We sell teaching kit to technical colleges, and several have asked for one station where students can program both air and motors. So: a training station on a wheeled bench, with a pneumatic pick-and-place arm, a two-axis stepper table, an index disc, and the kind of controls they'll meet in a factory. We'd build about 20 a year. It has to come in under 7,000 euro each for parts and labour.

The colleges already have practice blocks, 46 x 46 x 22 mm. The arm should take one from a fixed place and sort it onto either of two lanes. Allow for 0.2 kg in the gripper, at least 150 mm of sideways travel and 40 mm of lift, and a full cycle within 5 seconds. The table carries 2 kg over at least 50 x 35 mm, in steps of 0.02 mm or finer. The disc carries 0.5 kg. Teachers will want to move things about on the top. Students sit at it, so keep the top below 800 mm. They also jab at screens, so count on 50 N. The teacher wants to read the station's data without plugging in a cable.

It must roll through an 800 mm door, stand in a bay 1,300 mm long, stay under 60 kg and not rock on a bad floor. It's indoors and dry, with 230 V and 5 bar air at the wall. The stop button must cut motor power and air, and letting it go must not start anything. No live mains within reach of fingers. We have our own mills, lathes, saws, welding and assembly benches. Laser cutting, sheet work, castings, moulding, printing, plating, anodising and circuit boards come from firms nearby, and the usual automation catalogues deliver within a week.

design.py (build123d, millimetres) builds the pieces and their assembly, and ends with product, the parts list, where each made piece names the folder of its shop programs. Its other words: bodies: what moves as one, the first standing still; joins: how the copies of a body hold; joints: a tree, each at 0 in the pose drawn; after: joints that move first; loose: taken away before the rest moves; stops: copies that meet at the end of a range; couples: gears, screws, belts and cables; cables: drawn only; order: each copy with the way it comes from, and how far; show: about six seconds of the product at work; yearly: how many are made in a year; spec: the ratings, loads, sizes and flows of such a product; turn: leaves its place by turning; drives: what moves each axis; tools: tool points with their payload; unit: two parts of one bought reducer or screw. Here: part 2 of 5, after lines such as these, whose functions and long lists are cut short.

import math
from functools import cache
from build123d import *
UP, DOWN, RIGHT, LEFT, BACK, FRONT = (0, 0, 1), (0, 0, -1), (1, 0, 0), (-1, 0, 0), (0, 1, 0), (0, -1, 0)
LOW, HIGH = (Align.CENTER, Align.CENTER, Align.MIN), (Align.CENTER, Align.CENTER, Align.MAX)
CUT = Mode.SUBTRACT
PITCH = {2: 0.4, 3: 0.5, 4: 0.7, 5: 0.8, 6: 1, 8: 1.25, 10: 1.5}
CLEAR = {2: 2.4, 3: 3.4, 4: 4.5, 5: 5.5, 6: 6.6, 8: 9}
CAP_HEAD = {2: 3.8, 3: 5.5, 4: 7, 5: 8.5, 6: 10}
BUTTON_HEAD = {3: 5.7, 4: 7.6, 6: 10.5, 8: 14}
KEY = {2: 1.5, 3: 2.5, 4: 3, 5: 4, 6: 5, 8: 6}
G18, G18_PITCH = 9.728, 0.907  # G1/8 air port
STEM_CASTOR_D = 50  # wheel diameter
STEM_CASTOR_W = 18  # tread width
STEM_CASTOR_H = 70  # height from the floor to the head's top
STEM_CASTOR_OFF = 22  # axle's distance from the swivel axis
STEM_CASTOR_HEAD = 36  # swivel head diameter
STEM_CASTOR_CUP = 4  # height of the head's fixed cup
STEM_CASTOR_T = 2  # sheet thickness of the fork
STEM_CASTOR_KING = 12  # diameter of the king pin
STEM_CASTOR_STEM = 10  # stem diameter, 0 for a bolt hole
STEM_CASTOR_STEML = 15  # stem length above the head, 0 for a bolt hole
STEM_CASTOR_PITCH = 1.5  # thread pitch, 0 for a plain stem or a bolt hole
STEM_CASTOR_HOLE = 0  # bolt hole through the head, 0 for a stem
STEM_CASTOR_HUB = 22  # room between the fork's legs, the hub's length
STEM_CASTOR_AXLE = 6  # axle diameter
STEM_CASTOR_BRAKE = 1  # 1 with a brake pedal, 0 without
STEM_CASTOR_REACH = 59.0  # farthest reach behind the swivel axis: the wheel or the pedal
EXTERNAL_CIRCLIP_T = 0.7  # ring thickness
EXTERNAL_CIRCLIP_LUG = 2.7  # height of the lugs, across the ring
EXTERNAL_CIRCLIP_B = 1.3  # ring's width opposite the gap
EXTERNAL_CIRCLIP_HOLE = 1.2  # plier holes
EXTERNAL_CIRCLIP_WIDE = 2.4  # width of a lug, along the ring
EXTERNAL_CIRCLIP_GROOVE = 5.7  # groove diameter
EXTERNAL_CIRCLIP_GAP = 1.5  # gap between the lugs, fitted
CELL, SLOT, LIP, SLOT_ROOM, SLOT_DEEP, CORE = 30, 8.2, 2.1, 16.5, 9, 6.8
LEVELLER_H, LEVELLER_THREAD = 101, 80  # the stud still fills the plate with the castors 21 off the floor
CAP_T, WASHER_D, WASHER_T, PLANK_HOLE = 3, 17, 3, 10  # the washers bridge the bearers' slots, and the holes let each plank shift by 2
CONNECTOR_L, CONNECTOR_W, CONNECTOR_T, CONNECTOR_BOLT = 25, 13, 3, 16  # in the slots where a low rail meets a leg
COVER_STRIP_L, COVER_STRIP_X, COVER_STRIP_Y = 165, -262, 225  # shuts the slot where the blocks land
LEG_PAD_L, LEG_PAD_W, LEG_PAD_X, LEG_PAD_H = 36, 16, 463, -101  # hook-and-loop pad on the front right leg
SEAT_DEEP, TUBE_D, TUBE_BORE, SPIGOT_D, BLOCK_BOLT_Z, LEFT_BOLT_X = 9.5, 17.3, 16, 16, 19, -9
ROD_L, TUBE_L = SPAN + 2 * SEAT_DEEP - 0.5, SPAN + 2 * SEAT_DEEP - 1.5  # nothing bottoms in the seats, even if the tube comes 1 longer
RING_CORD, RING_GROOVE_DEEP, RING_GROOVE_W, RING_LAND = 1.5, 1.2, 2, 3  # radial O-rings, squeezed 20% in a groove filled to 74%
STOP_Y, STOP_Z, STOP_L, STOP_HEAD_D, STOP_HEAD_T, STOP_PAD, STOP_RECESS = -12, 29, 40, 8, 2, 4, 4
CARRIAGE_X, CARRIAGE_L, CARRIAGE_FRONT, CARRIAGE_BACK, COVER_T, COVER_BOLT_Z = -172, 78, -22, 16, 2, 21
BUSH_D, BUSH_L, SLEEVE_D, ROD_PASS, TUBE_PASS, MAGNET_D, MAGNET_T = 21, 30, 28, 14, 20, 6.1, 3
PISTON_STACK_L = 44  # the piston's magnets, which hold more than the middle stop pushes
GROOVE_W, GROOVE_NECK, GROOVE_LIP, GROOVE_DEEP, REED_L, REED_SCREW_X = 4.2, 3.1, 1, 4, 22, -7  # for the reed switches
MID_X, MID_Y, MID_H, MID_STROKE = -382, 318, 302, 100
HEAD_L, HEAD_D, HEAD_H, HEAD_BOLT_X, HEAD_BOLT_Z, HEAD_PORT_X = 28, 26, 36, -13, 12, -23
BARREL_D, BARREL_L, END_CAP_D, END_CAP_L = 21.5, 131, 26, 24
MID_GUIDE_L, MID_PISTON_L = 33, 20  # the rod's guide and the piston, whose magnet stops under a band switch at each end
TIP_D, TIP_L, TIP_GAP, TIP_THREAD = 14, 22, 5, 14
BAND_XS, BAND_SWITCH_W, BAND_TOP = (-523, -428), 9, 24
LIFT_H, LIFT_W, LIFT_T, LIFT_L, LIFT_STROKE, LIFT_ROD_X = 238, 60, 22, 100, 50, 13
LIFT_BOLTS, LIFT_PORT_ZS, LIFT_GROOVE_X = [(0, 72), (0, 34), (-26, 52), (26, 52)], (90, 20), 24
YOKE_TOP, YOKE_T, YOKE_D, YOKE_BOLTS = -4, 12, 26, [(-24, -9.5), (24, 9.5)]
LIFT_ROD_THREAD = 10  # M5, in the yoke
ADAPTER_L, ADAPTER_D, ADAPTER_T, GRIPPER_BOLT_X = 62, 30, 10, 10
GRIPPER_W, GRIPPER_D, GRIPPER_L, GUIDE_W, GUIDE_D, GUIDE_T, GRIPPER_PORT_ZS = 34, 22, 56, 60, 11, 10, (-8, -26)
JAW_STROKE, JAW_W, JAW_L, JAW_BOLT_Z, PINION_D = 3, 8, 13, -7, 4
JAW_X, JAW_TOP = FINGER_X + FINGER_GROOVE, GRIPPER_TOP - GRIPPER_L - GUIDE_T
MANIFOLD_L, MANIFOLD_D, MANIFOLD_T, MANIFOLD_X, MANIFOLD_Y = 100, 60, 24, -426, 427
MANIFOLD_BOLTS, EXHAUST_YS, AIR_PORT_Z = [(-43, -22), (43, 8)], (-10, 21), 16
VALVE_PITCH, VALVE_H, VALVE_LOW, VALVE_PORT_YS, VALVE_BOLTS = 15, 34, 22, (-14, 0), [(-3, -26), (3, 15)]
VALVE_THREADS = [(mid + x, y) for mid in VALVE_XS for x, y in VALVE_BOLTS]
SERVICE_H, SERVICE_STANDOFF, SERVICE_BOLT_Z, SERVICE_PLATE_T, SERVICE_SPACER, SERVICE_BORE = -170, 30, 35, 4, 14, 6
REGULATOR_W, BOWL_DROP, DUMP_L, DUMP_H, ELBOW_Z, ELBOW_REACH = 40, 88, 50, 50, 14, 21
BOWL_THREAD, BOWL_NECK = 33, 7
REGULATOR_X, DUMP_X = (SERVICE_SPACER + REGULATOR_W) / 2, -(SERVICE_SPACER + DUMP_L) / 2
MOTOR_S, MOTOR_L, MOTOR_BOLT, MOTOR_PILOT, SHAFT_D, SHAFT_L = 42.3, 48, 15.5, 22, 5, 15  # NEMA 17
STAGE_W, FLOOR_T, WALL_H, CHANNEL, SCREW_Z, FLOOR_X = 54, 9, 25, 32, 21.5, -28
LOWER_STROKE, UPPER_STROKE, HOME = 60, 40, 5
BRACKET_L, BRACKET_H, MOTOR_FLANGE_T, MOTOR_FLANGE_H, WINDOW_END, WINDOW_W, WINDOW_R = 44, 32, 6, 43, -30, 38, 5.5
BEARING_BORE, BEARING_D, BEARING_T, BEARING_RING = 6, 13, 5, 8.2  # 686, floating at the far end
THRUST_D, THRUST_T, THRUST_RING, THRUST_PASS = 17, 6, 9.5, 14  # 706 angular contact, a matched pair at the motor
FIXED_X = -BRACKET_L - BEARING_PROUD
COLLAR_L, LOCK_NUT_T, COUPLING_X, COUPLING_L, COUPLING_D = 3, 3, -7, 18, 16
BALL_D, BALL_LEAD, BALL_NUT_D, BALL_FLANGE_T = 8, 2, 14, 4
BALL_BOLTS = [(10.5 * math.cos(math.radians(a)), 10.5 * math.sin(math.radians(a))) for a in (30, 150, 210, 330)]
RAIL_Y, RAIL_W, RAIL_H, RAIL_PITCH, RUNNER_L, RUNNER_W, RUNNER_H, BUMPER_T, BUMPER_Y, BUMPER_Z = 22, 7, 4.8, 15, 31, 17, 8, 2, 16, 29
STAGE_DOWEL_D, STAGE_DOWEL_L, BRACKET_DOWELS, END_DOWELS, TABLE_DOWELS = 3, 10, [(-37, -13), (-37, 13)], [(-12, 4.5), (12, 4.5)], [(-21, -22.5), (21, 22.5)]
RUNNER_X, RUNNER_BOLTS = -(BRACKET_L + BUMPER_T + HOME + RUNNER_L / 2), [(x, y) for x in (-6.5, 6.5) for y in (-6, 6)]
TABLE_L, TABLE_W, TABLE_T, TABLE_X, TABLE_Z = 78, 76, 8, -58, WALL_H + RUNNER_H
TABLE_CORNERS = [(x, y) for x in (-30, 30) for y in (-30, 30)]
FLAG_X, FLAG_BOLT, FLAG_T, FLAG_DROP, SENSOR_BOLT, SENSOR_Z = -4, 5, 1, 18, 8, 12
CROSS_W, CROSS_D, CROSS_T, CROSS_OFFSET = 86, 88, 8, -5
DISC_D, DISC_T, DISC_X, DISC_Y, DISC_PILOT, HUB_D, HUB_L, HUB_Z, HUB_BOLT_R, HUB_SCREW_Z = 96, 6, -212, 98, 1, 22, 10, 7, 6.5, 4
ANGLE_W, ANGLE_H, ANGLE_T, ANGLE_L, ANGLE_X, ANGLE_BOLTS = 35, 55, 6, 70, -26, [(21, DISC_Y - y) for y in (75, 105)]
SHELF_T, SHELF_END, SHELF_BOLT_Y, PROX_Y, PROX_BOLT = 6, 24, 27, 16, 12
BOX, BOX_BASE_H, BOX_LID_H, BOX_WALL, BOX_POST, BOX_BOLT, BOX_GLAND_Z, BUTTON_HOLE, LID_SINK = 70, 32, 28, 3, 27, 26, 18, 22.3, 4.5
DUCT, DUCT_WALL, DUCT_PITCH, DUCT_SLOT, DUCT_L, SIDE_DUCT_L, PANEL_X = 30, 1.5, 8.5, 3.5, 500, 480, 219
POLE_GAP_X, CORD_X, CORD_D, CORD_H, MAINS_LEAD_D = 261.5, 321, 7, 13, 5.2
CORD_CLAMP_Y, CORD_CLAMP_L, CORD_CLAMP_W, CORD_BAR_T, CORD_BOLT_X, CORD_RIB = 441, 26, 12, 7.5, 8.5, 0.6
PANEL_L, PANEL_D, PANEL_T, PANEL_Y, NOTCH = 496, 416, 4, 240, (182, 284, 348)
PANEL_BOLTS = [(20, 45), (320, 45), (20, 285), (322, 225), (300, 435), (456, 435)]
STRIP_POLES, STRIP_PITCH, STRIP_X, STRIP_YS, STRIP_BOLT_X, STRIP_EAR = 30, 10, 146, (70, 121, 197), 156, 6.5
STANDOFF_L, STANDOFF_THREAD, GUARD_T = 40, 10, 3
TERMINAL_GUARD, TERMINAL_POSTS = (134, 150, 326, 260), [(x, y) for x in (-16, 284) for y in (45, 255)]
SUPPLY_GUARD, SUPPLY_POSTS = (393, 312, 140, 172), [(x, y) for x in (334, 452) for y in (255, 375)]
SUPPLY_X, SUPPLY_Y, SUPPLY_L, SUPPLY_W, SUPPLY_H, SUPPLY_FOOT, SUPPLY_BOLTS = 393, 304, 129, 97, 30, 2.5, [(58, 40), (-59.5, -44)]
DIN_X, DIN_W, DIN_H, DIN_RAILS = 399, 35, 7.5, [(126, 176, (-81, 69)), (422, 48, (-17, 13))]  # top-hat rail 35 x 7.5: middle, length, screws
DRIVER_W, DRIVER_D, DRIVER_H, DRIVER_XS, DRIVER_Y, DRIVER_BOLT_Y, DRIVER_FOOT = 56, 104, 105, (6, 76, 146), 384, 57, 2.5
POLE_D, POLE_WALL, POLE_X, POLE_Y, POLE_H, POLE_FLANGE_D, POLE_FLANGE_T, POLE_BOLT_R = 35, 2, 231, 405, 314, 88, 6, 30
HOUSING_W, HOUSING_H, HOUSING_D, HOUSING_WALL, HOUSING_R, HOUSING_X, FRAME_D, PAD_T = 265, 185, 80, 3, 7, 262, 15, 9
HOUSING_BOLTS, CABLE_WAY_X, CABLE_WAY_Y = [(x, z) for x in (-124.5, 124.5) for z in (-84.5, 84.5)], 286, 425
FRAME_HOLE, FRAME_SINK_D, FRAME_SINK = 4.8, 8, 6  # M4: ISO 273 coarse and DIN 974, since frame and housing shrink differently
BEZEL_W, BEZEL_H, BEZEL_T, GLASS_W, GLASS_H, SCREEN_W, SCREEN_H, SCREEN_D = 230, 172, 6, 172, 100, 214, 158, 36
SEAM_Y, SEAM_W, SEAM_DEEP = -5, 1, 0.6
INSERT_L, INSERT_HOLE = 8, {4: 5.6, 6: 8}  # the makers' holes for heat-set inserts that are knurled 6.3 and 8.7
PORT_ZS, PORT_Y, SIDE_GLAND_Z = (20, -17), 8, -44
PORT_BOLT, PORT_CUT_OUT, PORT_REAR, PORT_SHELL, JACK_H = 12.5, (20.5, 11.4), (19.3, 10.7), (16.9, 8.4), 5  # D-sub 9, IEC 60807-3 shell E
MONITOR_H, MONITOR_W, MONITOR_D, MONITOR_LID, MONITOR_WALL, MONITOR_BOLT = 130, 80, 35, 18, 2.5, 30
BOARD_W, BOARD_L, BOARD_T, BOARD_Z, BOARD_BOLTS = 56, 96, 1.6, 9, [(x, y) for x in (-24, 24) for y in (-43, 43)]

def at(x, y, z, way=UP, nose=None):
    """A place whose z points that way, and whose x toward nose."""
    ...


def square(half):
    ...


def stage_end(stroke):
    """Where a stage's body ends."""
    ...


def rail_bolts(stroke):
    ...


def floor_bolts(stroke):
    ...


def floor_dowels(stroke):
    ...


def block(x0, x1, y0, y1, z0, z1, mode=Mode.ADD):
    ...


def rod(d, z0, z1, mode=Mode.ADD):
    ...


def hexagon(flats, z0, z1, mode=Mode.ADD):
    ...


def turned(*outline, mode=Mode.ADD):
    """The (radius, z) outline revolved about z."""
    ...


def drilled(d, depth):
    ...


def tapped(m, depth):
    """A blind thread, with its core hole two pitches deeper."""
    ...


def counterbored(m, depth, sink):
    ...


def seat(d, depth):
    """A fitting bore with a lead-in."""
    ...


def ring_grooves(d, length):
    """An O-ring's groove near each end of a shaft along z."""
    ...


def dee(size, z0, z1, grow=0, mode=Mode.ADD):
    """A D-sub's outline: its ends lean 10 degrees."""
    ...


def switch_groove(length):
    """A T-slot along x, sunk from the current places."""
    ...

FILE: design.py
@cache
def make_cross_plate():
    """Carries the upper stage, square to the lower."""
    with BuildPart() as plate:
        with Locations((0, CROSS_OFFSET)):
            Box(CROSS_W, CROSS_D, CROSS_T, align=LOW)
        with Locations([(x, y, CROSS_T) for x, y in TABLE_CORNERS]):
            counterbored(4, CROSS_T, 4.4)
        with Locations([(x - TABLE_X, y, CROSS_T) for x, y in floor_bolts(UPPER_STROKE)]):
            drilled(4, CROSS_T)
        with Locations([(x - TABLE_X, y, CROSS_T) for x, y in floor_dowels(UPPER_STROKE)], [(-y, x, CROSS_T) for x, y in TABLE_DOWELS]):
            drilled(STAGE_DOWEL_D, CROSS_T)
    return plate.part


# Index disc

ANGLE_THREADS = [at(ANGLE_T / 2, s * SHELF_BOLT_Y, ANGLE_H) for s in (-1, 1)]
HUB_BOLTS = [(HUB_BOLT_R * math.cos(math.radians(a)), HUB_BOLT_R * math.sin(math.radians(a))) for a in (30, 150, 270)]


@cache
def make_disc_angle():
    with BuildPart() as angle:
        block(0, ANGLE_W, -ANGLE_L / 2, ANGLE_L / 2, 0, ANGLE_T)
        block(0, ANGLE_T, -ANGLE_L / 2, ANGLE_L / 2, 0, ANGLE_H)
        with Locations([(x, y, ANGLE_T) for x, y in ANGLE_BOLTS]):
            drilled(CLEAR[6], ANGLE_T)
        with Locations(ANGLE_THREADS):
            tapped(3, 8.5)
    return angle.part


@cache
def make_motor_shelf():
    with BuildPart() as shelf:
        block(ANGLE_X - ANGLE_T, SHELF_END, -ANGLE_L / 2, ANGLE_L / 2, 0, SHELF_T)
        with Locations(at(0, 0, 0, DOWN)):
            seat(MOTOR_PILOT + 0.1, SHELF_T)
        with Locations((0, 0, SHELF_T)):
            with Locations(square(MOTOR_BOLT), [(ANGLE_X - ANGLE_T / 2, s * SHELF_BOLT_Y) for s in (-1, 1)]):
                drilled(CLEAR[3], SHELF_T)
            with Locations((0, PROX_Y + PROX_BOLT)):
                drilled(3, SHELF_T)
    return shelf.part


@cache
def make_disc_hub():
    with BuildPart() as hub:
        rod(HUB_D - 0.04, 0, HUB_L)
        chamfer(hub.edges().filter_by(GeomType.CIRCLE), 0.3)
        with Locations(at(0, 0, 0, DOWN)):
            seat(SHAFT_D, HUB_L)
        with Locations([(x, y, HUB_L) for x, y in HUB_BOLTS]):
            drilled(3, HUB_L)
        with Locations(at(0, HUB_D / 2, HUB_SCREW_Z, BACK)):
            drilled(3, HUB_D / 2)  # M3 screw on the shaft's flat; its steel head passes the index sensor at 1
    return hub.part


@cache
def make_disc():
    with BuildPart() as disc:
        rod(DISC_D, 0, DISC_T)
        chamfer(disc.edges().filter_by(GeomType.CIRCLE), 0.5)
        rod(HUB_D, 0, DISC_PILOT, CUT)  # centres it on the hub
        with Locations([(x, y, DISC_T) for x, y in HUB_BOLTS]):
            counterbored(3, DISC_T, 3.2)
    return disc.part


# Controls

STRIP_BOLTS = [(STRIP_X + s * STRIP_BOLT_X, y) for y in STRIP_YS for s in (-1, 1)]
DRIVER_BOLTS = [(x, DRIVER_Y + s * DRIVER_BOLT_Y) for x in DRIVER_XS for s in (-1, 1)]
DIN_BOLTS = [(DIN_X, y + d) for y, _, bolts in DIN_RAILS for d in bolts]
SUPPLY_FIXINGS = [(SUPPLY_X - y, SUPPLY_Y + x) for x, y in SUPPLY_BOLTS]
EARTH_BOLT = (300, 375)
CORD_BOLTS = [(CORD_X + s * CORD_BOLT_X, CORD_CLAMP_Y) for s in (-1, 1)]
PANEL_THREADS = {3: STRIP_BOLTS + DRIVER_BOLTS + SUPPLY_FIXINGS + CORD_BOLTS, 4: DIN_BOLTS + TERMINAL_POSTS + SUPPLY_POSTS + [EARTH_BOLT]}


@cache
def make_panel():
    with BuildPart() as panel:
        with BuildSketch() as plan:
            Rectangle(PANEL_L, PANEL_D)
            with Locations((NOTCH[0] - PANEL_X, NOTCH[2] - PANEL_Y)):
                Rectangle(NOTCH[1] - NOTCH[0], PANEL_D, align=Align.MIN, mode=CUT)  # for the pole's foot
            fillet(plan.vertices(), 3)
        extrude(amount=PANEL_T)
        with Locations((-PANEL_X, -PANEL_Y, PANEL_T)):
            with Locations(PANEL_BOLTS):
                drilled(CLEAR[4], PANEL_T)
            for m, places in PANEL_THREADS.items():
                with Locations(places):
                    drilled(m, PANEL_T)
    return panel.part


def guard(size, posts):
    x0, y0, length, depth = size
    with BuildPart() as sheet:
        with BuildSketch():
            RectangleRounded(length, depth, 3)
            with Locations([(x - x0, y - y0) for x, y in posts]):
                Circle(CLEAR[4] / 2, mode=CUT)
        extrude(amount=GUARD_T)
    return sheet.part


@cache
def make_terminal_guard():
    return guard(TERMINAL_GUARD, TERMINAL_POSTS)


@cache
def make_supply_guard():
    return guard(SUPPLY_GUARD, SUPPLY_POSTS)


@cache
def make_pole():
    with BuildPart() as pole:
        rod(POLE_D, 1, POLE_H - 1)
        rod(POLE_D - 2 * POLE_WALL, 0, POLE_H, CUT)
    return pole.part


@cache
def make_pole_flange():
    with BuildPart() as flange:
        with BuildSketch():
            Circle(POLE_FLANGE_D / 2)
            Circle(POLE_D / 2 + 0.15, mode=CUT)
            with PolarLocations(POLE_BOLT_R, 4):
                Circle(CLEAR[6] / 2, mode=CUT)
        extrude(amount=POLE_FLANGE_T)
    return flange.part


POLE_BOLTS = [(POLE_X - HOUSING_X + x, y) for x, y in square(POLE_BOLT_R / math.sqrt(2))]


@cache
def make_screen_housing():
    """Open toward the front."""
    w, h, d = HOUSING_W / 2, HOUSING_H / 2, HOUSING_D / 2
    with BuildPart() as housing:
        with BuildSketch(Plane.XZ.offset(d)):
            RectangleRounded(HOUSING_W, HOUSING_H, HOUSING_R)
        extrude(amount=-HOUSING_D)
        fillet(housing.edges().group_by(Axis.Y)[-1], 2)
        with BuildSketch(Plane.XZ.offset(-SEAM_Y)):
            Rectangle(HOUSING_W, HOUSING_H)
            RectangleRounded(HOUSING_W - 2 * SEAM_DEEP, HOUSING_H - 2 * SEAM_DEEP, HOUSING_R - SEAM_DEEP, mode=CUT)
        extrude(amount=SEAM_W, mode=CUT)
        with BuildSketch(Plane.XZ.offset(d)):
            RectangleRounded(HOUSING_W - 2 * HOUSING_WALL, HOUSING_H - 2 * HOUSING_WALL, HOUSING_R - HOUSING_WALL)
            with Locations(HOUSING_BOLTS):
                RectangleRounded(14, 14, 4, mode=CUT)  # corner posts
        extrude(amount=HOUSING_WALL - HOUSING_D, mode=CUT)
        block(HOUSING_R - w, w - HOUSING_R, -d, d - HOUSING_WALL, HOUSING_WALL - h, PAD_T - h)  # a thick floor carries a push on the screen to the pole
        with Locations([at(x, -d, z, FRONT) for x, z in HOUSING_BOLTS]):
            drilled(INSERT_HOLE[4], 14)
        with Locations([(x, y, PAD_T - h) for x, y in POLE_BOLTS]):
            drilled(INSERT_HOLE[6], PAD_T)
        with Locations((CABLE_WAY_X - HOUSING_X, CABLE_WAY_Y - POLE_Y, PAD_T - h)):  # gland for the supply
            drilled(12.3, PAD_T)
            drilled(24, PAD_T - HOUSING_WALL)
        with Locations([at(w, 0, s * MONITOR_BOLT, RIGHT) for s in (-1, 1)]):  # bosses for the monitoring box
            rod(13, -INSERT_L - 1, -SEAM_DEEP)
            drilled(INSERT_HOLE[4], INSERT_L + 1)
        with Locations([at(-w, PORT_Y, z, LEFT, UP) for z in PORT_ZS]):
            dee(PORT_CUT_OUT, -HOUSING_WALL, 0, mode=CUT)  # D-sub 9 cut-out
            block(-PORT_BOLT, PORT_BOLT, -CLEAR[3] / 2, CLEAR[3] / 2, -HOUSING_WALL, 0, CUT)
            with GridLocations(2 * PORT_BOLT, 0, 2, 1):
                drilled(CLEAR[3], HOUSING_WALL)
        with Locations(at(-w, PORT_Y, SIDE_GLAND_Z, LEFT)):
            drilled(12.3, HOUSING_WALL)
    return housing.part


@cache
def make_screen_frame():
    with BuildPart() as frame:
        with BuildSketch(Plane.XZ):
            RectangleRounded(HOUSING_W, HOUSING_H, HOUSING_R)
        extrude(amount=FRAME_D)
        fillet(frame.edges().group_by(Axis.Y)[0], 1.5)
        with BuildSketch(Plane.XZ):
            RectangleRounded(HOUSING_W - 2 * HOUSING_WALL, HOUSING_H - 2 * HOUSING_WALL, HOUSING_R - HOUSING_WALL)
            with Locations(HOUSING_BOLTS):
                RectangleRounded(14, 14, 4, mode=CUT)
        extrude(amount=FRAME_D - HOUSING_WALL, mode=CUT)
        Box(SCREEN_W + 2, 4 * FRAME_D, SCREEN_H + 2, mode=CUT)
        block(-4, 4, -FRAME_D, 6 - FRAME_D, HOUSING_H / 2 - 1.2, HOUSING_H / 2, CUT)  # notch
        with Locations([at(x, -FRAME_D, z, FRONT) for x, z in HOUSING_BOLTS]):
            drilled(FRAME_HOLE, FRAME_D)
            drilled(FRAME_SINK_D, FRAME_SINK)
    return frame.part


@cache
def make_monitor_board():
    """Reads the PLC over RS-485 and sends its data by Wi-Fi."""
    with BuildPart() as board:
        with BuildSketch():
            Rectangle(BOARD_W, BOARD_L)
            with Locations(BOARD_BOLTS):
                Circle(1.6, mode=CUT)
        extrude(amount=BOARD_T)
    return board.part


# Fasteners: name, standard, thread, length
SCREWS = {
    "Frame screw": ("ISO7380", 8, 20), "Foot plate screw": ("ISO10642", 8, 25), "Plank screw": ("ISO7380", 6, 40),
    "Link screw": ("ISO7380", 6, 12), "Base screw": ("ISO4762", 6, 10), "Table base screw": ("ISO7380", 6, 10),
    "Angle screw": ("ISO4762", 6, 12), "Pole screw": ("ISO4762", 6, 12), "Housing screw": ("ISO4762", 6, 12),
    "Column foot screw": ("ISO4762", 6, 12), "Column set screw": ("ISO4026", 6, 12), "Clamp screw": ("ISO4762", 6, 16),
    "Pinch screw": ("ISO4762", 6, 30), "Block screw": ("ISO4762", 5, 35),
    "Air plug": ("ISO4026", 6, 6), "Cover screw": ("ISO7380", 3, 8), "Lift plate screw": ("ISO4762", 5, 10),
    "Switch rail screw": ("ISO7380", 3, 16), "Middle stop screw": ("ISO4762", 5, 60), "Lift screw": ("ISO4762", 4, 25),
    "Adapter screw": ("ISO4762", 4, 12), "Finger screw": ("ISO4762", 3, 10), "Pedestal screw": ("ISO4762", 5, 50),
    "Chute screw": ("ISO7380", 4, 8), "Manifold screw": ("ISO4762", 4, 30), "Stage screw": ("ISO4762", 4, 12),
    "Rail screw": ("ISO4762", 2, 6), "Runner screw": ("ISO4762", 2, 6), "Bracket screw": ("ISO4762", 4, 25),
    "Motor screw": ("ISO4762", 3, 10), "Retainer screw": ("ISO7380", 3, 10), "Ball nut screw": ("ISO4762", 3, 10),
    "Nut block screw": ("ISO4762", 3, 10), "End plate screw": ("ISO4762", 3, 10), "Flag screw": ("ISO7380", 3, 5),
    "Sensor screw": ("ISO7380", 3, 8), "Cross plate screw": ("ISO4762", 4, 10), "Shelf screw": ("ISO4762", 3, 12),
    "Disc sensor screw": ("ISO7380", 3, 12), "Hub set screw": ("ISO4762", 3, 10), "Disc screw": ("ISO4762", 3, 10),
    "Box screw": ("ISO7380", 4, 8), "Lid screw": ("ISO7380", 3, 30), "Duct screw": ("ISO7380", 4, 8),
    "Panel screw": ("ISO7380", 4, 10), "Strip screw": ("ISO7380", 3, 10), "Device screw": ("ISO7380", 4, 6),
    "Foot screw": ("ISO7380", 3, 6), "Guard screw": ("ISO7380", 4, 12), "Screen frame screw": ("ISO4762", 4, 16),
    "Monitor screw": ("ISO7380", 4, 10), "Board screw": ("ISO7380", 3, 8), "Monitor lid screw": ("ISO7380", 3, 20),
    "Reed screw": ("ISO4026", 2, 4), "Valve screw": ("ISO4762", 2, 25), "Clip screw": ("ISO4762", 4, 20),
    "Connector screw": ("ISO4026", 6, 8), "Service unit screw": ("ISO7380", 6, 10), "Cord clamp screw": ("ISO7380", 3, 20),
}


@cache
def make_standard_screw(standard, m, length):
    tip = 0.5 * PITCH[m]
    shank = [(0, -length), (m / 2 - tip, -length), (m / 2, tip - length)]
    with BuildPart() as screw:
        if standard == "ISO4762":
            r, top = CAP_HEAD[m] / 2, m
            turned(*shank, (m / 2, 0), (r, 0), (r, 0.9 * m), (r - 0.1 * m, m), (0, m))
        elif standard == "ISO7380":
            r, top = BUTTON_HEAD[m] / 2, 0.55 * m
            turned(*shank, (m / 2, 0), (r, 0), (r, 0.15 * top), (0.82 * r, 0.58 * top), (0.48 * r, top), (0, top))
        elif standard == "ISO10642":
            top = 0
            turned(*shank, (m / 2, -0.62 * m), (1.12 * m, 0), (0, 0))
        else:
            top = 0
            turned(*shank, (m / 2, 0), (0, 0))
        hexagon({"ISO4762": KEY[m], "ISO4026": m / 2}.get(standard, KEY[m] - (1 if m > 4 else 0.5)), top - 0.45 * m, top, CUT)
    return screw.part


def make_screw(name):
    return make_standard_screw(*SCREWS[name])


@cache
def make_stop_screw():
    """A headed stopper bolt, set by the socket in its tail."""
    neck = STOP_PAD + STOP_HEAD_T - STOP_L
    with BuildPart() as screw:
        rod(6, neck, 0)
        rod(STOP_HEAD_D, neck - STOP_HEAD_T, neck)
        hexagon(3, -3, 0, CUT)
    return screw.part


@cache
def make_stop_pad():
    """It gives 0.7, or 17%, to the carriage's 0.06 J and the cylinder's 100 N together."""
    with BuildPart() as pad:
        rod(STOP_HEAD_D, -STOP_L, STOP_PAD - STOP_L)
        fillet(pad.edges().sort_by(Axis.Z)[0], 0.5)
    return pad.part


@cache
def make_jack_screw():
    """Holds a D-sub socket, and takes its plug's thumb screw."""
    with BuildPart() as screw:
        hexagon(4.75, 0, JACK_H)
        rod(3, -8, 0)
        rod(3, 1, JACK_H, CUT)
    return screw.part


@cache
def make_dowel(d, length):
    with BuildPart() as dowel:
        rod(d, 0, length)
        chamfer(dowel.edges().filter_by(GeomType.CIRCLE), 0.1 * d)
    return dowel.part


@cache
def make_nut(m, flats, thick):
    with BuildPart() as nut:
        hexagon(flats, 0, thick)
        rod(m, 0, thick, CUT)
    return nut.part


@cache
def make_hammer_nut(m):
    """For an 8 slot; drawn turned and tight, its shoulders on z = 0."""
    with BuildPart() as nut:
        with BuildSketch(Plane.YZ):
            Polygon((-8, 0), (-8, -2.4), (-6.2, -4.2), (6.2, -4.2), (8, -2.4), (8, 0), align=None)
        extrude(amount=3.9, both=True)
        block(-3.9, 3.9, -3.9, 3.9, 0, 1.6)
        rod(m, -5, 2, CUT)
    return nut.part


@cache
def make_ring(outer, bore, thick):
    """Bearing rings, washers, ball bushes and magnets."""
    with BuildPart() as ring:
        rod(outer, 0, thick)
        if bore:
            rod(bore, 0, thick, CUT)
    return ring.part


@cache
def make_insert(m):
    with BuildPart() as insert:
        rod(INSERT_HOLE[m], -INSERT_L, 0)  # its knurl stands 0.35 prouder and melts into the wall
        drilled(m, INSERT_L)
    return insert.part


@cache
def make_standoff():
    with BuildPart() as post:
        hexagon(7, 0, STANDOFF_L)
        rod(4, -6, 0)
        rod(4, STANDOFF_L - STANDOFF_THREAD, STANDOFF_L, CUT)
    return post.part


def make_external_circlip_ring():
    inner = EXTERNAL_CIRCLIP_GROOVE / 2  # it sits on the groove's floor
    across = EXTERNAL_CIRCLIP_GAP / 2 + EXTERNAL_CIRCLIP_WIDE / 2  # from the middle to a plier hole
    with BuildPart() as ring:
        with BuildSketch() as flat:
            with Locations((0, 0.2 * EXTERNAL_CIRCLIP_B)):
                Circle(inner + 0.8 * EXTERNAL_CIRCLIP_B)  # off centre: the ring thins towards its lugs
            with Locations((-across, -0.6 * inner), (across, -0.6 * inner)):
                Rectangle(EXTERNAL_CIRCLIP_WIDE, inner + EXTERNAL_CIRCLIP_LUG, align=(Align.CENTER, Align.MAX))
            Circle(inner + EXTERNAL_CIRCLIP_LUG, mode=Mode.INTERSECT)
            Circle(inner, mode=Mode.SUBTRACT)
            Rectangle(EXTERNAL_CIRCLIP_GAP, inner + 2 * EXTERNAL_CIRCLIP_LUG, align=(Align.CENTER, Align.MAX), mode=Mode.SUBTRACT)
            fillet(flat.vertices(), 0.15 * EXTERNAL_CIRCLIP_B)
            down = math.sqrt((inner + EXTERNAL_CIRCLIP_LUG - EXTERNAL_CIRCLIP_HOLE) ** 2 - across**2)
            with Locations((-across, -down), (across, -down)):
                Circle(EXTERNAL_CIRCLIP_HOLE / 2, mode=Mode.SUBTRACT)  # for the pliers
        extrude(amount=EXTERNAL_CIRCLIP_T)
    return ring.part


@cache
def make_o_ring(bore):
    with BuildPart() as ring:
        Torus((bore + RING_CORD) / 2, RING_CORD / 2)
    return ring.part


@cache
def make_bumper():
    with BuildPart() as bumper:
        turned((0, 0), (3, 0), (2.5, -BUMPER_T), (0, -BUMPER_T))
    return bumper.part


@cache
def make_gland():
    with BuildPart() as gland:
        turned((3.3, -8), (6, -8), (6, 5.5), (8.3, 5.5), (8.3, 17), (6, 22), (3.3, 22))
        hexagon(15, 0, 3.5)
        rod(6.6, -8, 22, CUT)
    return gland.part


# Bought parts of the bench


@cache
def make_end_cap(w):
    with BuildPart() as cap:
        with BuildSketch():
            RectangleRounded(w, CELL, 2)
        extrude(amount=CAP_T)
        with GridLocations(CELL, 0, w // CELL, 1):
            turned((0, 0), (CORE / 2 + 0.04, 0), (CORE / 2 + 0.04, -6), (CORE / 2 - 1, -7), (0, -7))
    return cap.part


CONNECTOR_THREADS = [at(CONNECTOR_BOLT, 0, 0), at(0, 0, CONNECTOR_BOLT, RIGHT)]


@cache
def make_corner_connector():
    """It lies flush in a rail's slot, along x, and in a leg's, along z; its set screws lift it against the lips."""
    low = -LIP - CONNECTOR_T
    with BuildPart() as connector:
        for width, top in ((SLOT - 0.2, 0), (CONNECTOR_W, -LIP)):
            block(low, CONNECTOR_L, -width / 2, width / 2, low, top)
            block(low, top, -width / 2, width / 2, low, CONNECTOR_L)
        for s in (-1, 1):
            block(-LIP, 0, s * (SLOT / 2 - 0.1), s * CONNECTOR_W / 2, low, 0, CUT)  # where the leg's lips pass
        with Locations(CONNECTOR_THREADS):
            drilled(6, -low)
    return connector.part


@cache
def make_cover_strip():
    """Its stem stands on the slot's floor, and two arms spring out under the lips."""
    w, barb = SLOT / 2 - 0.1, SLOT / 2 + 0.5
    half = [(w, 0), (w, -1.2), (0.8, -1.2), (0.8, 1.4 - SLOT_DEEP), (barb - 0.8, -LIP), (barb, -LIP), (1, -SLOT_DEEP)]
    with BuildPart() as strip:
        with BuildSketch(Plane.YZ):
            Polygon(*half[::-1], *[(-y, z) for y, z in half], align=None)
        extrude(amount=COVER_STRIP_L / 2, both=True)
    return strip.part


@cache
def make_leg_pad():
    with BuildPart() as pad:
        with BuildSketch():
            RectangleRounded(LEG_PAD_L, LEG_PAD_W, 1)
        extrude(amount=2)
    return pad.part


def make_stem_castor_head():
    down = (Align.CENTER, Align.CENTER, Align.MAX)
    with BuildPart() as head:
        Cylinder(STEM_CASTOR_HEAD / 2, STEM_CASTOR_CUP, align=down)
        fillet(head.edges().sort_by(Axis.Z)[-1], STEM_CASTOR_CUP * 0.5)
        Cylinder(STEM_CASTOR_KING / 2, STEM_CASTOR_CUP + STEM_CASTOR_T + 2.4, align=down)
        with Locations((0, 0, -STEM_CASTOR_CUP - STEM_CASTOR_T - 0.4)):
            Cylinder(STEM_CASTOR_KING / 2 + 2.5, 2, align=down)  # the king pin's riveted end, under the fork
        if STEM_CASTOR_HOLE:
            Cylinder(STEM_CASTOR_HOLE / 2, 3 * STEM_CASTOR_H, mode=Mode.SUBTRACT)
        else:
            Cylinder(STEM_CASTOR_STEM / 2, STEM_CASTOR_STEML, align=(Align.CENTER, Align.CENTER, Align.MIN))
            chamfer(head.edges().sort_by(Axis.Z)[-1], 1)
            if not STEM_CASTOR_PITCH:  # groove of the spring ring
                with Locations((0, 0, STEM_CASTOR_STEML * 0.7)):
                    Torus(STEM_CASTOR_STEM / 2 + 0.4, 1, mode=Mode.SUBTRACT)
    return head.part


def make_stem_castor_fork():
    top = -STEM_CASTOR_CUP - 0.2
    axle = STEM_CASTOR_D / 2 - STEM_CASTOR_H
    with BuildPart() as fork:
        with BuildSketch(Plane.XY.offset(top)):
            Circle(STEM_CASTOR_HEAD / 2)
            Rectangle(STEM_CASTOR_HEAD * 0.7, STEM_CASTOR_HUB + 2 * STEM_CASTOR_T)
        extrude(amount=-STEM_CASTOR_T)
        for s in (-1, 1):  # the legs trail back to the axle
            with BuildSketch(Plane.XZ.offset(s * (STEM_CASTOR_HUB + STEM_CASTOR_T) / 2)):
                with Locations((0, top - STEM_CASTOR_T / 2)):
                    Rectangle(STEM_CASTOR_HEAD * 0.7, STEM_CASTOR_T)
                with Locations((STEM_CASTOR_OFF, axle)):
                    Circle(STEM_CASTOR_AXLE * 1.3)
                make_hull()
            extrude(amount=STEM_CASTOR_T / 2, both=True)
        if STEM_CASTOR_BRAKE:
            with BuildSketch(Plane.XZ):
                with Locations((STEM_CASTOR_OFF, axle)):
                    Circle(STEM_CASTOR_D / 2 + 4.5)
                    Circle(STEM_CASTOR_D / 2 + 2, mode=Mode.SUBTRACT)
                    with Locations((0, STEM_CASTOR_D / 2)):
                        Rectangle(STEM_CASTOR_D * 0.54, STEM_CASTOR_D * 0.3, mode=Mode.INTERSECT)
                with Locations((STEM_CASTOR_REACH, axle + STEM_CASTOR_D * 0.42 + 1.5)):
                    Rectangle(STEM_CASTOR_REACH - STEM_CASTOR_OFF - STEM_CASTOR_D * 0.25, 3, align=(Align.MAX, Align.MIN))
            extrude(amount=STEM_CASTOR_HUB / 2, both=True)
        with Locations(Location((STEM_CASTOR_OFF, 0, axle), (90, 0, 0))):
            Cylinder(STEM_CASTOR_AXLE / 2, STEM_CASTOR_HUB + 2 * STEM_CASTOR_T)
            Cylinder(STEM_CASTOR_AXLE * 0.85, STEM_CASTOR_HUB + 2 * STEM_CASTOR_T + STEM_CASTOR_AXLE * 0.8)  # axle heads
            Cylinder(STEM_CASTOR_AXLE * 0.85, STEM_CASTOR_HUB, mode=Mode.SUBTRACT)
            Cylinder(STEM_CASTOR_AXLE / 2, STEM_CASTOR_HUB)
        Cylinder(STEM_CASTOR_KING / 2 + 0.1, 2 * (STEM_CASTOR_CUP + STEM_CASTOR_T + 0.2), mode=Mode.SUBTRACT)
    return fork.part


def make_stem_castor_wheel():
    with BuildPart() as wheel:
        with Locations(Location((STEM_CASTOR_OFF, 0, STEM_CASTOR_D / 2 - STEM_CASTOR_H), (90, 0, 0))):
            Cylinder(STEM_CASTOR_D / 2, STEM_CASTOR_W)
            fillet(wheel.edges().filter_by(GeomType.CIRCLE), STEM_CASTOR_W * 0.2)
            Cylinder(STEM_CASTOR_D * 0.37, STEM_CASTOR_W, mode=Mode.SUBTRACT)
            Cylinder(STEM_CASTOR_D * 0.37, STEM_CASTOR_W * 0.5)  # the wheel's web, set in from the tread
            Cylinder(STEM_CASTOR_AXLE * 1.15, STEM_CASTOR_HUB - 0.4)
            Cylinder(STEM_CASTOR_AXLE / 2 + 0.1, STEM_CASTOR_HUB, mode=Mode.SUBTRACT)
    return wheel.part


@cache
def make_levelling_foot():
    with BuildPart() as foot:
        turned((0, 0), (20, 0), (20, 3.6), (10, 9.5), (8.5, 12), (3.5, 12), (3.5, 16), (4, 16), (4, LEVELLER_H), (0, LEVELLER_H))
        hexagon(10, 16, 21)
    return foot.part


# Air parts


@cache
def make_traverse_tube():
    """Along z, with a port in each end's spigot; the piston's room shows. The spigots are as wide as the bore, so the air doesn't push it along."""
    end = SEAT_DEEP
    with BuildPart() as tube:
        r = SPIGOT_D / 2 - 0.02
        half = [(TUBE_BORE / 2, end + 10), (2, end + 10), (2, 0), (r - 0.4, 0), (r, 0.4), (r, end + 0.5), (TUBE_D / 2, end + 0.5)]
        turned(*half, *[(a, TUBE_L - b) for a, b in half[::-1]])
        ring_grooves(SPIGOT_D, TUBE_L)
    return tube.part


@cache
def make_traverse_piston():
    """Seals and wear rings at its ends, the inner magnets between them."""
    with BuildPart() as piston:
        r = TUBE_BORE / 2
        half = [(0, 28), (r - 2, 28), (r - 2, 26), (r - 0.05, 26), (r - 0.05, PISTON_STACK_L / 2), (r - 0.4, PISTON_STACK_L / 2)]
        turned(*half, *[(a, -b) for a, b in half[::-1]])
    return piston.part


@cache
def make_magnet_sleeve():
    with BuildPart() as sleeve:
        rod(SLEEVE_D, -CARRIAGE_L / 2, CARRIAGE_L / 2 - 0.2)  # it floats between the covers
        rod(TUBE_D + 0.2, -CARRIAGE_L / 2, CARRIAGE_L / 2, CUT)
    return sleeve.part

@cache
def make_middle_stop_body():
    """Block-mounted round cylinder; the head's front face lies on x = 0."""
    rear, bottom = -HEAD_L - BARREL_L - END_CAP_L, -MID_GUIDE_L - MID_STROKE - MID_PISTON_L
    with BuildPart() as body:
        block(-HEAD_L, 0, -HEAD_D / 2, HEAD_D / 2, -HEAD_H / 2, HEAD_H / 2)
        chamfer(body.edges().filter_by(Axis.X), 1)
        with Locations(at(0, 0, 0, RIGHT)):
            r = END_CAP_D / 2
            turned((0, -HEAD_L), (BARREL_D / 2, -HEAD_L), (BARREL_D / 2, rear + END_CAP_L + 2), (r, rear + END_CAP_L), (r, rear + 2), (r - 2, rear), (0, rear))
            rod(20, bottom, -MID_GUIDE_L, CUT)
            drilled(8.1, MID_GUIDE_L)
            drilled(13, 1)
        with Locations(at(rear, 0, 0, LEFT), at(HEAD_PORT_X, -HEAD_D / 2, 0, FRONT)):
            drilled(5, 5)
        with Locations(at(rear, 0, 0, LEFT)):
            drilled(2, bottom - rear + 1)
        with Locations(at(HEAD_PORT_X, -HEAD_D / 2, 0, FRONT)):
            drilled(2, 7)
        with Locations(at(HEAD_PORT_X + 1, -6.5, 0, RIGHT)):
            drilled(2, 19)
        with Locations([at(HEAD_BOLT_X, -HEAD_D / 2, s * HEAD_BOLT_Z, FRONT) for s in (-1, 1)]):
            counterbored(5, HEAD_D, 8)
    return body.part


@cache
def make_middle_stop_rod():
    front = -MID_GUIDE_L - MID_STROKE
    with BuildPart() as ram:
        with Locations(at(0, 0, 0, RIGHT)):
            turned((0, front - MID_PISTON_L), (9.95, front - MID_PISTON_L), (9.95, front), (4, front), (4, TIP_GAP), (3, TIP_GAP), (3, TIP_GAP + 12), (0, TIP_GAP + 12))
    return ram.part


@cache
def make_band_switch():
    """It lies on the barrel; its screw draws the band tight."""
    with BuildPart() as switch:
        block(-9, 11, -BAND_SWITCH_W / 2, BAND_SWITCH_W / 2, BARREL_D / 2 - 1, BAND_TOP)
        rod(4.5, BAND_TOP, BAND_TOP + 8)
        with Locations(at(0, 0, 0, RIGHT)):
            rod(BARREL_D, -12, 12, CUT)
    return switch.part


@cache
def make_switch_band():
    def loop(grow):
        r, w = BARREL_D / 2 + grow, BAND_SWITCH_W / 2 + grow
        return Circle(r, mode=Mode.PRIVATE) + Rectangle(2 * w, BAND_TOP + grow, align=(Align.CENTER, Align.MIN), mode=Mode.PRIVATE)

    strap = Plane.YZ * (loop(0.5) - loop(0))
    with BuildPart() as band:
        extrude(strap, 3.5, both=True)
        rod(4.6, BARREL_D / 2, BAND_TOP + 1, CUT)
    return band.part


@cache
def make_reed_switch():
    """Its set screw lifts it against the lips of its T-slot; its lead leaves toward +x."""
    with BuildPart() as switch:
        block(-REED_L / 2, REED_L / 2, 0.1 - GROOVE_W / 2, GROOVE_W / 2 - 0.1, 0.2 - GROOVE_DEEP, -GROOVE_LIP)
        block(-REED_L / 2, REED_L / 2, 0.1 - GROOVE_NECK / 2, GROOVE_NECK / 2 - 0.1, -GROOVE_LIP, 0)
        block(2, REED_L / 2, 0.1 - GROOVE_NECK / 2, GROOVE_NECK / 2 - 0.1, 0, 3.5)
        with Locations((REED_SCREW_X, 0)):
            drilled(2, GROOVE_DEEP)
    return switch.part


@cache
def make_lift_body():
    low, high = LIFT_PORT_ZS[1] - 2, LIFT_PORT_ZS[0] + 2
    with BuildPart() as body:
        Box(LIFT_W, LIFT_T, LIFT_L, align=LOW)
        chamfer(body.edges().filter_by(Axis.Z), 1)
        with GridLocations(2 * LIFT_ROD_X, 0, 2, 1):
            rod(16, low, high, CUT)
            rod(8.1, 0, low, CUT)
            rod(18, LIFT_L - 2.5, LIFT_L, CUT)  # end plugs
        with Locations([at(s * LIFT_GROOVE_X, -LIFT_T / 2, LIFT_L / 2, FRONT, UP) for s in (-1, 1)]):
            switch_groove(LIFT_L)
        block(-4, 4, -LIFT_T / 2, 0.4 - LIFT_T / 2, 0, LIFT_L, CUT)
        with Locations([at(x, -LIFT_T / 2, z, FRONT) for x, z in LIFT_BOLTS]):
            drilled(CLEAR[4], LIFT_T)
            drilled(8.4, 4.4)
        with Locations([at(-LIFT_W / 2, 0, z, LEFT) for z in LIFT_PORT_ZS]):
            drilled(5, 5)
            drilled(2, LIFT_W / 2 + LIFT_ROD_X)
    return body.part


YOKE_ROD_SEATS = [at(s * LIFT_ROD_X, 0, YOKE_TOP) for s in (-1, 1)]


@cache
def make_lift_rod():
    high = LIFT_PORT_ZS[0] + 2
    low = LIFT_PORT_ZS[1] - 2 + LIFT_STROKE
    with BuildPart() as ram:
        turned((0, YOKE_TOP - LIFT_ROD_THREAD), (2.5, YOKE_TOP - LIFT_ROD_THREAD), (2.5, YOKE_TOP), (4, YOKE_TOP), (4, low), (5.5, low), (5.5, low + 4), (7.95, low + 4), (7.95, high - 4), (5.5, high - 4), (5.5, high), (0, high))
    return ram.part


@cache
def make_lift_yoke():
    with BuildPart() as yoke:
        block(-LIFT_W / 2, LIFT_W / 2, -YOKE_D / 2, YOKE_D / 2, YOKE_TOP - YOKE_T, YOKE_TOP)
        chamfer(yoke.edges().filter_by(Axis.Z), 1)
        with Locations([(x, y, YOKE_TOP) for x, y in YOKE_BOLTS]):
            drilled(4, YOKE_T)
        with Locations(YOKE_ROD_SEATS):
            drilled(5, YOKE_T)
    return yoke.part


@cache
def make_gripper_body():
    """Its top lies on z = 0; the jaws' heads run in its guide."""
    low = -GRIPPER_L - GUIDE_T
    with BuildPart() as body:
        Box(GRIPPER_W, GRIPPER_D, GRIPPER_L, align=HIGH)
        chamfer(body.edges().filter_by(Axis.Z), 1.5)
        block(-GUIDE_W / 2, GUIDE_W / 2, -GUIDE_D / 2, GUIDE_D / 2, low, -GRIPPER_L)
        block(-JAW_X, JAW_X, -4.05, 4.05, low + 2.95, low + 8.05, CUT)
        rod(2.05, low + 1, low + 10, CUT)
        for s in (-1, 1):
            block(s * (JAW_X - 9 - JAW_STROKE), s * JAW_X, -2.05, 2.05, low, low + 3, CUT)
            block(s * 10, s * 14, -GUIDE_D / 2, -4.5, low + 1, low + 9, CUT)
        with Locations(at(GRIPPER_W / 2, 0, -25, RIGHT, UP)):
            switch_groove(50)
        with GridLocations(2 * GRIPPER_BOLT_X, 0, 2, 1):
            drilled(4, 8)
        with Locations([at(-GRIPPER_W / 2, 0, z, LEFT) for z in GRIPPER_PORT_ZS]):
            drilled(5, 4.5)
    return body.part


@cache
def make_gripper_jaw():
    """The right one, open; the guide's underside lies on z = 0."""
    with BuildPart() as jaw:
        block(12, JAW_X, -4, 4, 3, 8)
        block(-5, 12, PINION_D / 2 + 0.05, 4, 3, 8)  # its rack
        block(JAW_X - 9, JAW_X, -2, 2, -0.2, 3)
        block(JAW_X - 9, JAW_X, -JAW_W / 2 + 0.02, JAW_W / 2 - 0.02, -JAW_L, -0.2)
        with Locations(at(JAW_X, 0, JAW_BOLT_Z, RIGHT)):
            drilled(3, 9)
    return jaw.part


@cache
def make_gripper_pinion():
    with BuildPart() as pinion:
        rod(PINION_D, 3, 8)
        rod(2, 1, 10)
    return pinion.part


THROTTLE_Z, THROTTLE_REACH = 8.5, 20


@cache
def make_throttle_body():
    """Meter-out speed controller, M5 to 4 mm tube; the tube goes in from +x."""
    with BuildPart() as body:
        rod(10, 3, 14)
        with Locations(at(0, 0, THROTTLE_Z, RIGHT)):
            turned((0, 0), (4.4, 0), (4.4, 17), (3, 17), (3, 18.5), (4.2, 18.5), (4.2, THROTTLE_REACH), (0, THROTTLE_REACH))
            rod(4.1, 8, THROTTLE_REACH, CUT)
            rod(2, 0, 8, CUT)
        rod(6, 3, 14, CUT)
    return body.part


@cache
def make_throttle_needle():
    with BuildPart() as needle:
        turned((0, -4), (2.5, -4), (2.5, 0), (3, 0), (3, 14), (3.8, 14), (3.8, 17), (1.5, 17), (1.5, 21), (3.5, 21), (3.5, 26), (0, 26))
        hexagon(8, 0, 3)
        rod(2, -4, THROTTLE_Z + 1, CUT)
        with Locations(at(0, 0, THROTTLE_Z, RIGHT)):
            rod(2, 0, 4, CUT)
    return needle.part


@cache
def make_manifold():
    with BuildPart() as manifold:
        Box(MANIFOLD_L, MANIFOLD_D, MANIFOLD_T, align=LOW)
        with Locations([(x, y, MANIFOLD_T) for x, y in MANIFOLD_BOLTS]):
            drilled(CLEAR[4], MANIFOLD_T)
        with Locations([(x, y, MANIFOLD_T) for x, y in VALVE_THREADS]):
            drilled(2, 4.5)
        with Locations([at(MANIFOLD_L / 2, y, AIR_PORT_Z, RIGHT) for y in EXHAUST_YS], at(-MANIFOLD_L / 2, 0, AIR_PORT_Z, LEFT)):
            drilled(G18, 7)
            drilled(6, MANIFOLD_L - 10)
    return manifold.part


@cache
def make_valve():
    with BuildPart() as valve:
        w = VALVE_PITCH / 2 - 0.3
        block(-w, w, -MANIFOLD_D / 2, 22, 0, VALVE_LOW)
        block(-w, w, -22, 8, 0, VALVE_H)
        chamfer(valve.edges().filter_by(Axis.Y).group_by(Axis.Z)[-1], 0.8)
        with Locations([(0, y, VALVE_H) for y in VALVE_PORT_YS]):
            rod(10, 0, 4)
            rod(4.1, -10, 4, CUT)
        with Locations(at(-3, -MANIFOLD_D / 2, 4, FRONT), at(3, -MANIFOLD_D / 2, 18, FRONT), at(0, -22, VALVE_H - 5, FRONT)):
            drilled(3.4, 1.5)
        with Locations(at(0, 22, 11, BACK)):
            rod(7, 0, 20)  # core tube
        with Locations([(x, y, VALVE_LOW) for x, y in VALVE_BOLTS]):
            drilled(CLEAR[2], VALVE_LOW)
    return valve.part


@cache
def make_valve_coil():
    with BuildPart() as coil:
        block(-6, 6, 22, 50, 0, 22)
        block(-4.5, 4.5, 34, 46, 22, 34)
        chamfer(coil.edges().filter_by(Axis.Z), 1)
        with Locations(at(0, 22, 11, FRONT)):
            drilled(7, 20)
    return coil.part


@cache
def make_port_plug():
    with BuildPart() as plug:
        turned((0, -12), (2.05, -12), (2.05, 0), (4, 0), (4, 12), (0, 12))
    return plug.part


@cache
def make_silencer():
    with BuildPart() as silencer:
        turned((0, -6), (G18 / 2, -6), (G18 / 2, 0), (5, 0), (5, 5), (3.5, 14), (0, 14))
        hexagon(10, 0, 4)
    return silencer.part


@cache
def make_pressure_switch():
    """On its inlet tee, which screws into the manifold toward +x; the hose comes from the back."""
    with BuildPart() as switch:
        block(-27, -3, -14, 14, -13, 12)
        chamfer(switch.edges().filter_by(Axis.Z), 3)
        block(-18, -10, -12, -2, 12, 19)  # plug
        with Locations(at(0, 0, 0, RIGHT)):
            rod(G18, 0, 6)
            hexagon(13, -3, 0)
            rod(16, -33, -27)  # setting knob
            rod(5, -15, 6, CUT)
        with Locations(at(-15, 0, 0, FRONT)):
            rod(12, -26, -14)
            rod(6.1, -26, 0, CUT)
    return switch.part


SERVICE_BOLTS = [at(0, SERVICE_STANDOFF, s * SERVICE_BOLT_Z, FRONT, UP) for s in (-1, 1)]
AIR_IN, AIR_OUT, AIR_VENT = at(REGULATOR_X + REGULATOR_W / 2, 0, 0, RIGHT), at(DUMP_X - DUMP_L / 2, 0, 0, LEFT), at(DUMP_X, 0, -DUMP_H / 2, DOWN)
NIPPLES, BOWL_SEAT = [at(s * SERVICE_SPACER / 2, 0, 0, (-s, 0, 0)) for s in (1, -1)], at(REGULATOR_X, 0, -16, DOWN)


@cache
def make_service_bracket():
    """The double nipple between regulator and dump valve, with its wall plate."""
    with BuildPart() as bracket:
        block(-SERVICE_SPACER / 2, SERVICE_SPACER / 2, -16, SERVICE_STANDOFF, -16, 16)
        with BuildSketch(Plane.XZ.offset(-SERVICE_STANDOFF)):
            RectangleRounded(24, 2 * SERVICE_BOLT_Z + 18, 4)
        extrude(amount=SERVICE_PLATE_T)
        with Locations(SERVICE_BOLTS):
            rod(CLEAR[6], 0, SERVICE_PLATE_T, CUT)
        with Locations(NIPPLES):
            rod(G18, -6, 0)
            rod(SERVICE_BORE, -6, SERVICE_SPACER / 2, CUT)
    return bracket.part


@cache
def make_regulator():
    with BuildPart() as regulator:
        with Locations((REGULATOR_X, 0)):
            Box(REGULATOR_W, REGULATOR_W, 32)
        chamfer(regulator.edges().filter_by(Axis.Z), 4)
        with Locations((REGULATOR_X, 0)):
            turned((0, 16), (17, 16), (14, 24), (14, 40), (12, 40), (12, 43), (14.5, 43), (13.5, 67), (0, 67))  # bonnet and knob
        with Locations(at(REGULATOR_X, -REGULATOR_W / 2, 0, FRONT)):
            turned((0, 0), (7, 0), (7, 6), (18.5, 6), (18.5, 24), (17, 24), (17, 23), (0, 23))  # gauge
        with Locations(AIR_IN, NIPPLES[0]):
            drilled(G18, 7)
        with Locations(AIR_IN):
            drilled(SERVICE_BORE, REGULATOR_W)
        with Locations(BOWL_SEAT):
            drilled(BOWL_THREAD, BOWL_NECK + 1)
    return regulator.part


@cache
def make_filter_bowl():
    low = 16 - BOWL_DROP
    with BuildPart() as bowl:
        with Locations((REGULATOR_X, 0)):
            turned((18, -16), (18, low + 10), (12, low), (5, low), (5, low - 8), (3, low - 8), (3, -BOWL_DROP), (0, -BOWL_DROP), (0, low + 3), (10, low + 3), (14, low + 11), (14, BOWL_NECK - 16),
                   (BOWL_THREAD / 2, BOWL_NECK - 16), (BOWL_THREAD / 2, -16))  # with its drain cock
    return bowl.part


@cache
def make_dump_valve():
    """Drawn open; without current it shuts the supply and vents the manifold."""
    with BuildPart() as valve:
        with Locations((DUMP_X, 0)):
            Box(DUMP_L, REGULATOR_W, DUMP_H)
        chamfer(valve.edges().filter_by(Axis.Z), 4)
        with Locations((DUMP_X, 0, DUMP_H / 2)):
            block(-15, 5, -14, 14, 0, 36)  # pilot and coil
            with Locations((13, -8)):
                rod(8, 0, 12)  # soft-start needle
        with Locations(AIR_OUT, AIR_VENT, NIPPLES[1]):
            drilled(G18, 7)
        with Locations(AIR_OUT):
            drilled(SERVICE_BORE, DUMP_L)
    return valve.part


@cache
def make_air_elbow():
    """G1/8 to 6 mm tube; the tube goes in from +x."""
    with BuildPart() as elbow:
        rod(G18, -6, 0)
        hexagon(13, 0, 5)
        rod(12, 5, ELBOW_Z + 6.6)
        with Locations(at(0, 0, ELBOW_Z, RIGHT)):
            rod(11.6, 0, ELBOW_REACH)
            rod(6.1, 5, ELBOW_REACH, CUT)
            rod(4, 0, 5, CUT)
        rod(5, -6, ELBOW_Z + 2.5, CUT)
    return elbow.part


@cache
def make_tie_base():
    with BuildPart() as base:
        Box(25, 25, 1.5, align=LOW)
        Box(9, 9, 4.5, align=LOW)
        block(-1.35, 1.35, -5, 5, 2.1, 3.3, CUT)  # eye for a 2.5 tie
    return base.part


# Drive parts


@cache
def make_motor_cap(front=True):
    """The flange's face lies on z = 0; the leads leave the rear cap toward -y."""
    top, low = (0, -9) if front else (11 - MOTOR_L, -MOTOR_L)
    with BuildPart() as cap:
        block(-MOTOR_S / 2, MOTOR_S / 2, -MOTOR_S / 2, MOTOR_S / 2, low, top)
        chamfer(cap.edges().filter_by(Axis.Z), 3.5)
        if front:
            rod(MOTOR_PILOT, 0, 2)
            rod(SHAFT_D + 0.2, low, 2, CUT)
            with Locations(square(MOTOR_BOLT)):
                drilled(3, 4.5)
        else:
            rod(SHAFT_D + 0.2, low + 3, top, CUT)
            rod(28, low, low + 0.5, CUT)
            with Locations(square(MOTOR_BOLT)):
                rod(5.6, low, low + 1.2, CUT)
            block(-3.5, 3.5, -MOTOR_S / 2, 4 - MOTOR_S / 2, low + 3, low + 9, CUT)
    return cap.part


@cache
def make_motor_stator():
    with BuildPart() as stator:
        block(-MOTOR_S / 2, MOTOR_S / 2, -MOTOR_S / 2, MOTOR_S / 2, 11 - MOTOR_L, -9)
        chamfer(stator.edges().filter_by(Axis.Z), 6)
        rod(26.2, -MOTOR_L, 0, CUT)
    return stator.part


@cache
def make_motor_rotor():
    with BuildPart() as rotor:
        rod(SHAFT_D - 0.01, 4 - MOTOR_L, SHAFT_L)
        rod(26, 11.2 - MOTOR_L, -9.2)
        block(-3, 3, SHAFT_D / 2 - 0.5, 3, 4, SHAFT_L, CUT)  # flat
    return rotor.part


@cache
def make_coupling():
    with BuildPart() as coupling:
        r = COUPLING_D / 2
        turned((SHAFT_D / 2, 0), (r, 0), (r, 6), (r - 2, 6), (r - 2, 12), (r, 12), (r, COUPLING_L), (2, COUPLING_L), (2, 9), (SHAFT_D / 2, 9))
        with Locations([at(0, -r, z, FRONT) for z in (3, COUPLING_L - 3)]):
            drilled(3, 1.5)  # its clamp screws
    return coupling.part


@cache
def make_ball_screw(stroke):
    """Along z from the motor's face: drive end, lock nut's thread, fixed journal, ball thread, floating journal and clip groove."""
    start, end, j, r = -FIXED_X - 2 * THRUST_T - COLLAR_L - LOCK_NUT_T - 0.5, 1 - stage_end(stroke), BEARING_BORE / 2, BALL_D / 2
    clip = end + BEARING_T
    with BuildPart() as screw:
        turned((0, 17), (2, 17), (2, start), (j, start), (j, -FIXED_X), (r, -FIXED_X), (r, end), (j, end), (j, clip), (2.85, clip), (2.85, clip + 0.8), (j, clip + 0.8), (j, clip + 2), (0, clip + 2))
    return screw.part


@cache
def make_ball_nut():
    with BuildPart() as nut:
        rod(27, 0, BALL_FLANGE_T)
        Box(27, 18, 2 * BALL_FLANGE_T, mode=Mode.INTERSECT)
        rod(BALL_NUT_D - 0.02, -12, 0)
        rod(BALL_D + 0.1, -12, BALL_FLANGE_T, CUT)
        with Locations(BALL_BOLTS):
            rod(CLEAR[3], 0, BALL_FLANGE_T, CUT)
    return nut.part


def rail_outline(play):
    w, waist = RAIL_W / 2 + play, 2.9 + play
    half = [(w, 0), (w, 2.2 - play), (waist, 2.8), (waist, 3.4), (w, 4 - play), (w, RAIL_H + play)]
    return half + [(-y, z) for y, z in half[::-1]]


@cache
def make_guide_rail(stroke):
    start, end = -BRACKET_L - BUMPER_T - 0.5, stage_end(stroke) + BUMPER_T + 0.5
    with BuildPart() as rail:
        with BuildSketch(Plane.YZ.offset(end)):
            Polygon(*rail_outline(0), align=None)
        extrude(amount=start - end)
        with Locations([(x, 0, RAIL_H) for x in rail_bolts(stroke)]):
            drilled(CLEAR[2], RAIL_H)
            drilled(4.2, 2.3)
    return rail.part


@cache
def make_runner():
    with BuildPart() as runner:
        with BuildSketch(Plane.YZ):
            with Locations((0, RUNNER_H)):
                Rectangle(RUNNER_W, RUNNER_H - 1.5, align=(Align.CENTER, Align.MAX))
            Polygon(*rail_outline(0.04), align=None, mode=CUT)
        extrude(amount=RUNNER_L / 2, both=True)
        with Locations([(x, y, RUNNER_H) for x, y in RUNNER_BOLTS]):
            drilled(2, 2.5)
    return runner.part


@cache
def make_slot_sensor():
    """Its back lies on z = 0, and its fork opens toward +y."""
    gap = (TABLE_W - STAGE_W + FLAG_T) / 2
    with BuildPart() as sensor:
        block(-12, 12, -4, 4, 0, 3)
        block(-3.5, 3.5, -4, 12, 3, gap + 6.5)
        block(-3.5, 3.5, 4, 12, gap - 2.5, gap + 2.5, CUT)
        with GridLocations(2 * SENSOR_BOLT, 0, 2, 1):
            rod(CLEAR[3], 0, 3, CUT)
    return sensor.part


@cache
def make_disc_sensor():
    with BuildPart() as sensor:
        block(-4, 4, 0, 22, 0, 6.5)
        with Locations((0, PROX_BOLT, 6.5)):
            drilled(CLEAR[3], 6.5)
    return sensor.part


# Electrics


def tray(w, d, h, wall, posts):
    """A moulded tray with its floor on z = 0 and a post in each corner."""
    with BuildPart() as shell:
        with BuildSketch():
            RectangleRounded(w, d, 5)
        extrude(amount=h)
        fillet(shell.edges().group_by(Axis.Z)[0], 1.5)
        with BuildSketch(Plane.XY.offset(wall)):
            RectangleRounded(w - 2 * wall, d - 2 * wall, 2)
            with Locations(posts):
                RectangleRounded(12, 12, 3, mode=CUT)
        extrude(amount=h, mode=CUT)
    return shell.part


@cache
def make_box_base():
    with BuildPart() as base:
        add(tray(BOX, BOX, BOX_BASE_H, BOX_WALL, square(BOX_POST)))
        with Locations([(x, y, BOX_BASE_H) for x, y in square(BOX_POST)]):
            drilled(3, 8)
        with PolarLocations(BOX_BOLT, 4):
            rod(CLEAR[4], 0, BOX_WALL, CUT)
        with Locations(at(BOX / 2, 0, BOX_GLAND_Z, RIGHT)):
            drilled(12, BOX_WALL)
    return base.part


@cache
def make_box_lid():
    """Its outer face lies on z = 0."""
    with BuildPart() as lid:
        add(tray(BOX, BOX, BOX_LID_H, BOX_WALL, square(BOX_POST)))
        rod(BUTTON_HOLE, 0, BOX_WALL, CUT)
        with Locations([at(x, y, 0, DOWN) for x, y in square(BOX_POST)]):
            counterbored(3, BOX_LID_H, LID_SINK)
    return lid.part


@cache
def make_button_barrel(collar):
    with BuildPart() as barrel:
        turned((0, -14), (11, -14), (11, 0), (14.75, 0), (14.75, collar - 1.5), (13.5, collar), (11.4, collar), (11.4, 2), (0, 2))
    return barrel.part


@cache
def make_start_button():
    with BuildPart() as button:
        rod(22.6, 2, 9.5)
        fillet(button.edges().sort_by(Axis.Z)[-1], 1)
    return button.part


@cache
def make_mushroom():
    with BuildPart() as head:
        turned((0, 2), (11.3, 2), (11.3, 14), (14, 14), (14, 20), (19, 23), (19, 27), (16.5, 30), (12, 30), (9, 27), (0, 26.5))
    return head.part


@cache
def make_button_contacts():
    """Fixing ring, carrier and two contact blocks, under the lid."""
    with BuildPart() as contacts:
        rod(29, -14, -BOX_WALL)
        block(-14.5, 14.5, -14.5, 14.5, -20, -14)
        rod(22, -14, -BOX_WALL, CUT)
        with GridLocations(0, 10, 1, 2):
            block(-18, 18, -4.8, 4.8, -47, -20)
            with GridLocations(36, 0, 2, 1):
                block(-4, 4, -2.3, 2.3, -44.5, -39.5, CUT)
    return contacts.part


def duct_slots(length):
    count = int(length / DUCT_PITCH) - 1
    return [(k - (count - 1) / 2) * DUCT_PITCH for k in range(count)]
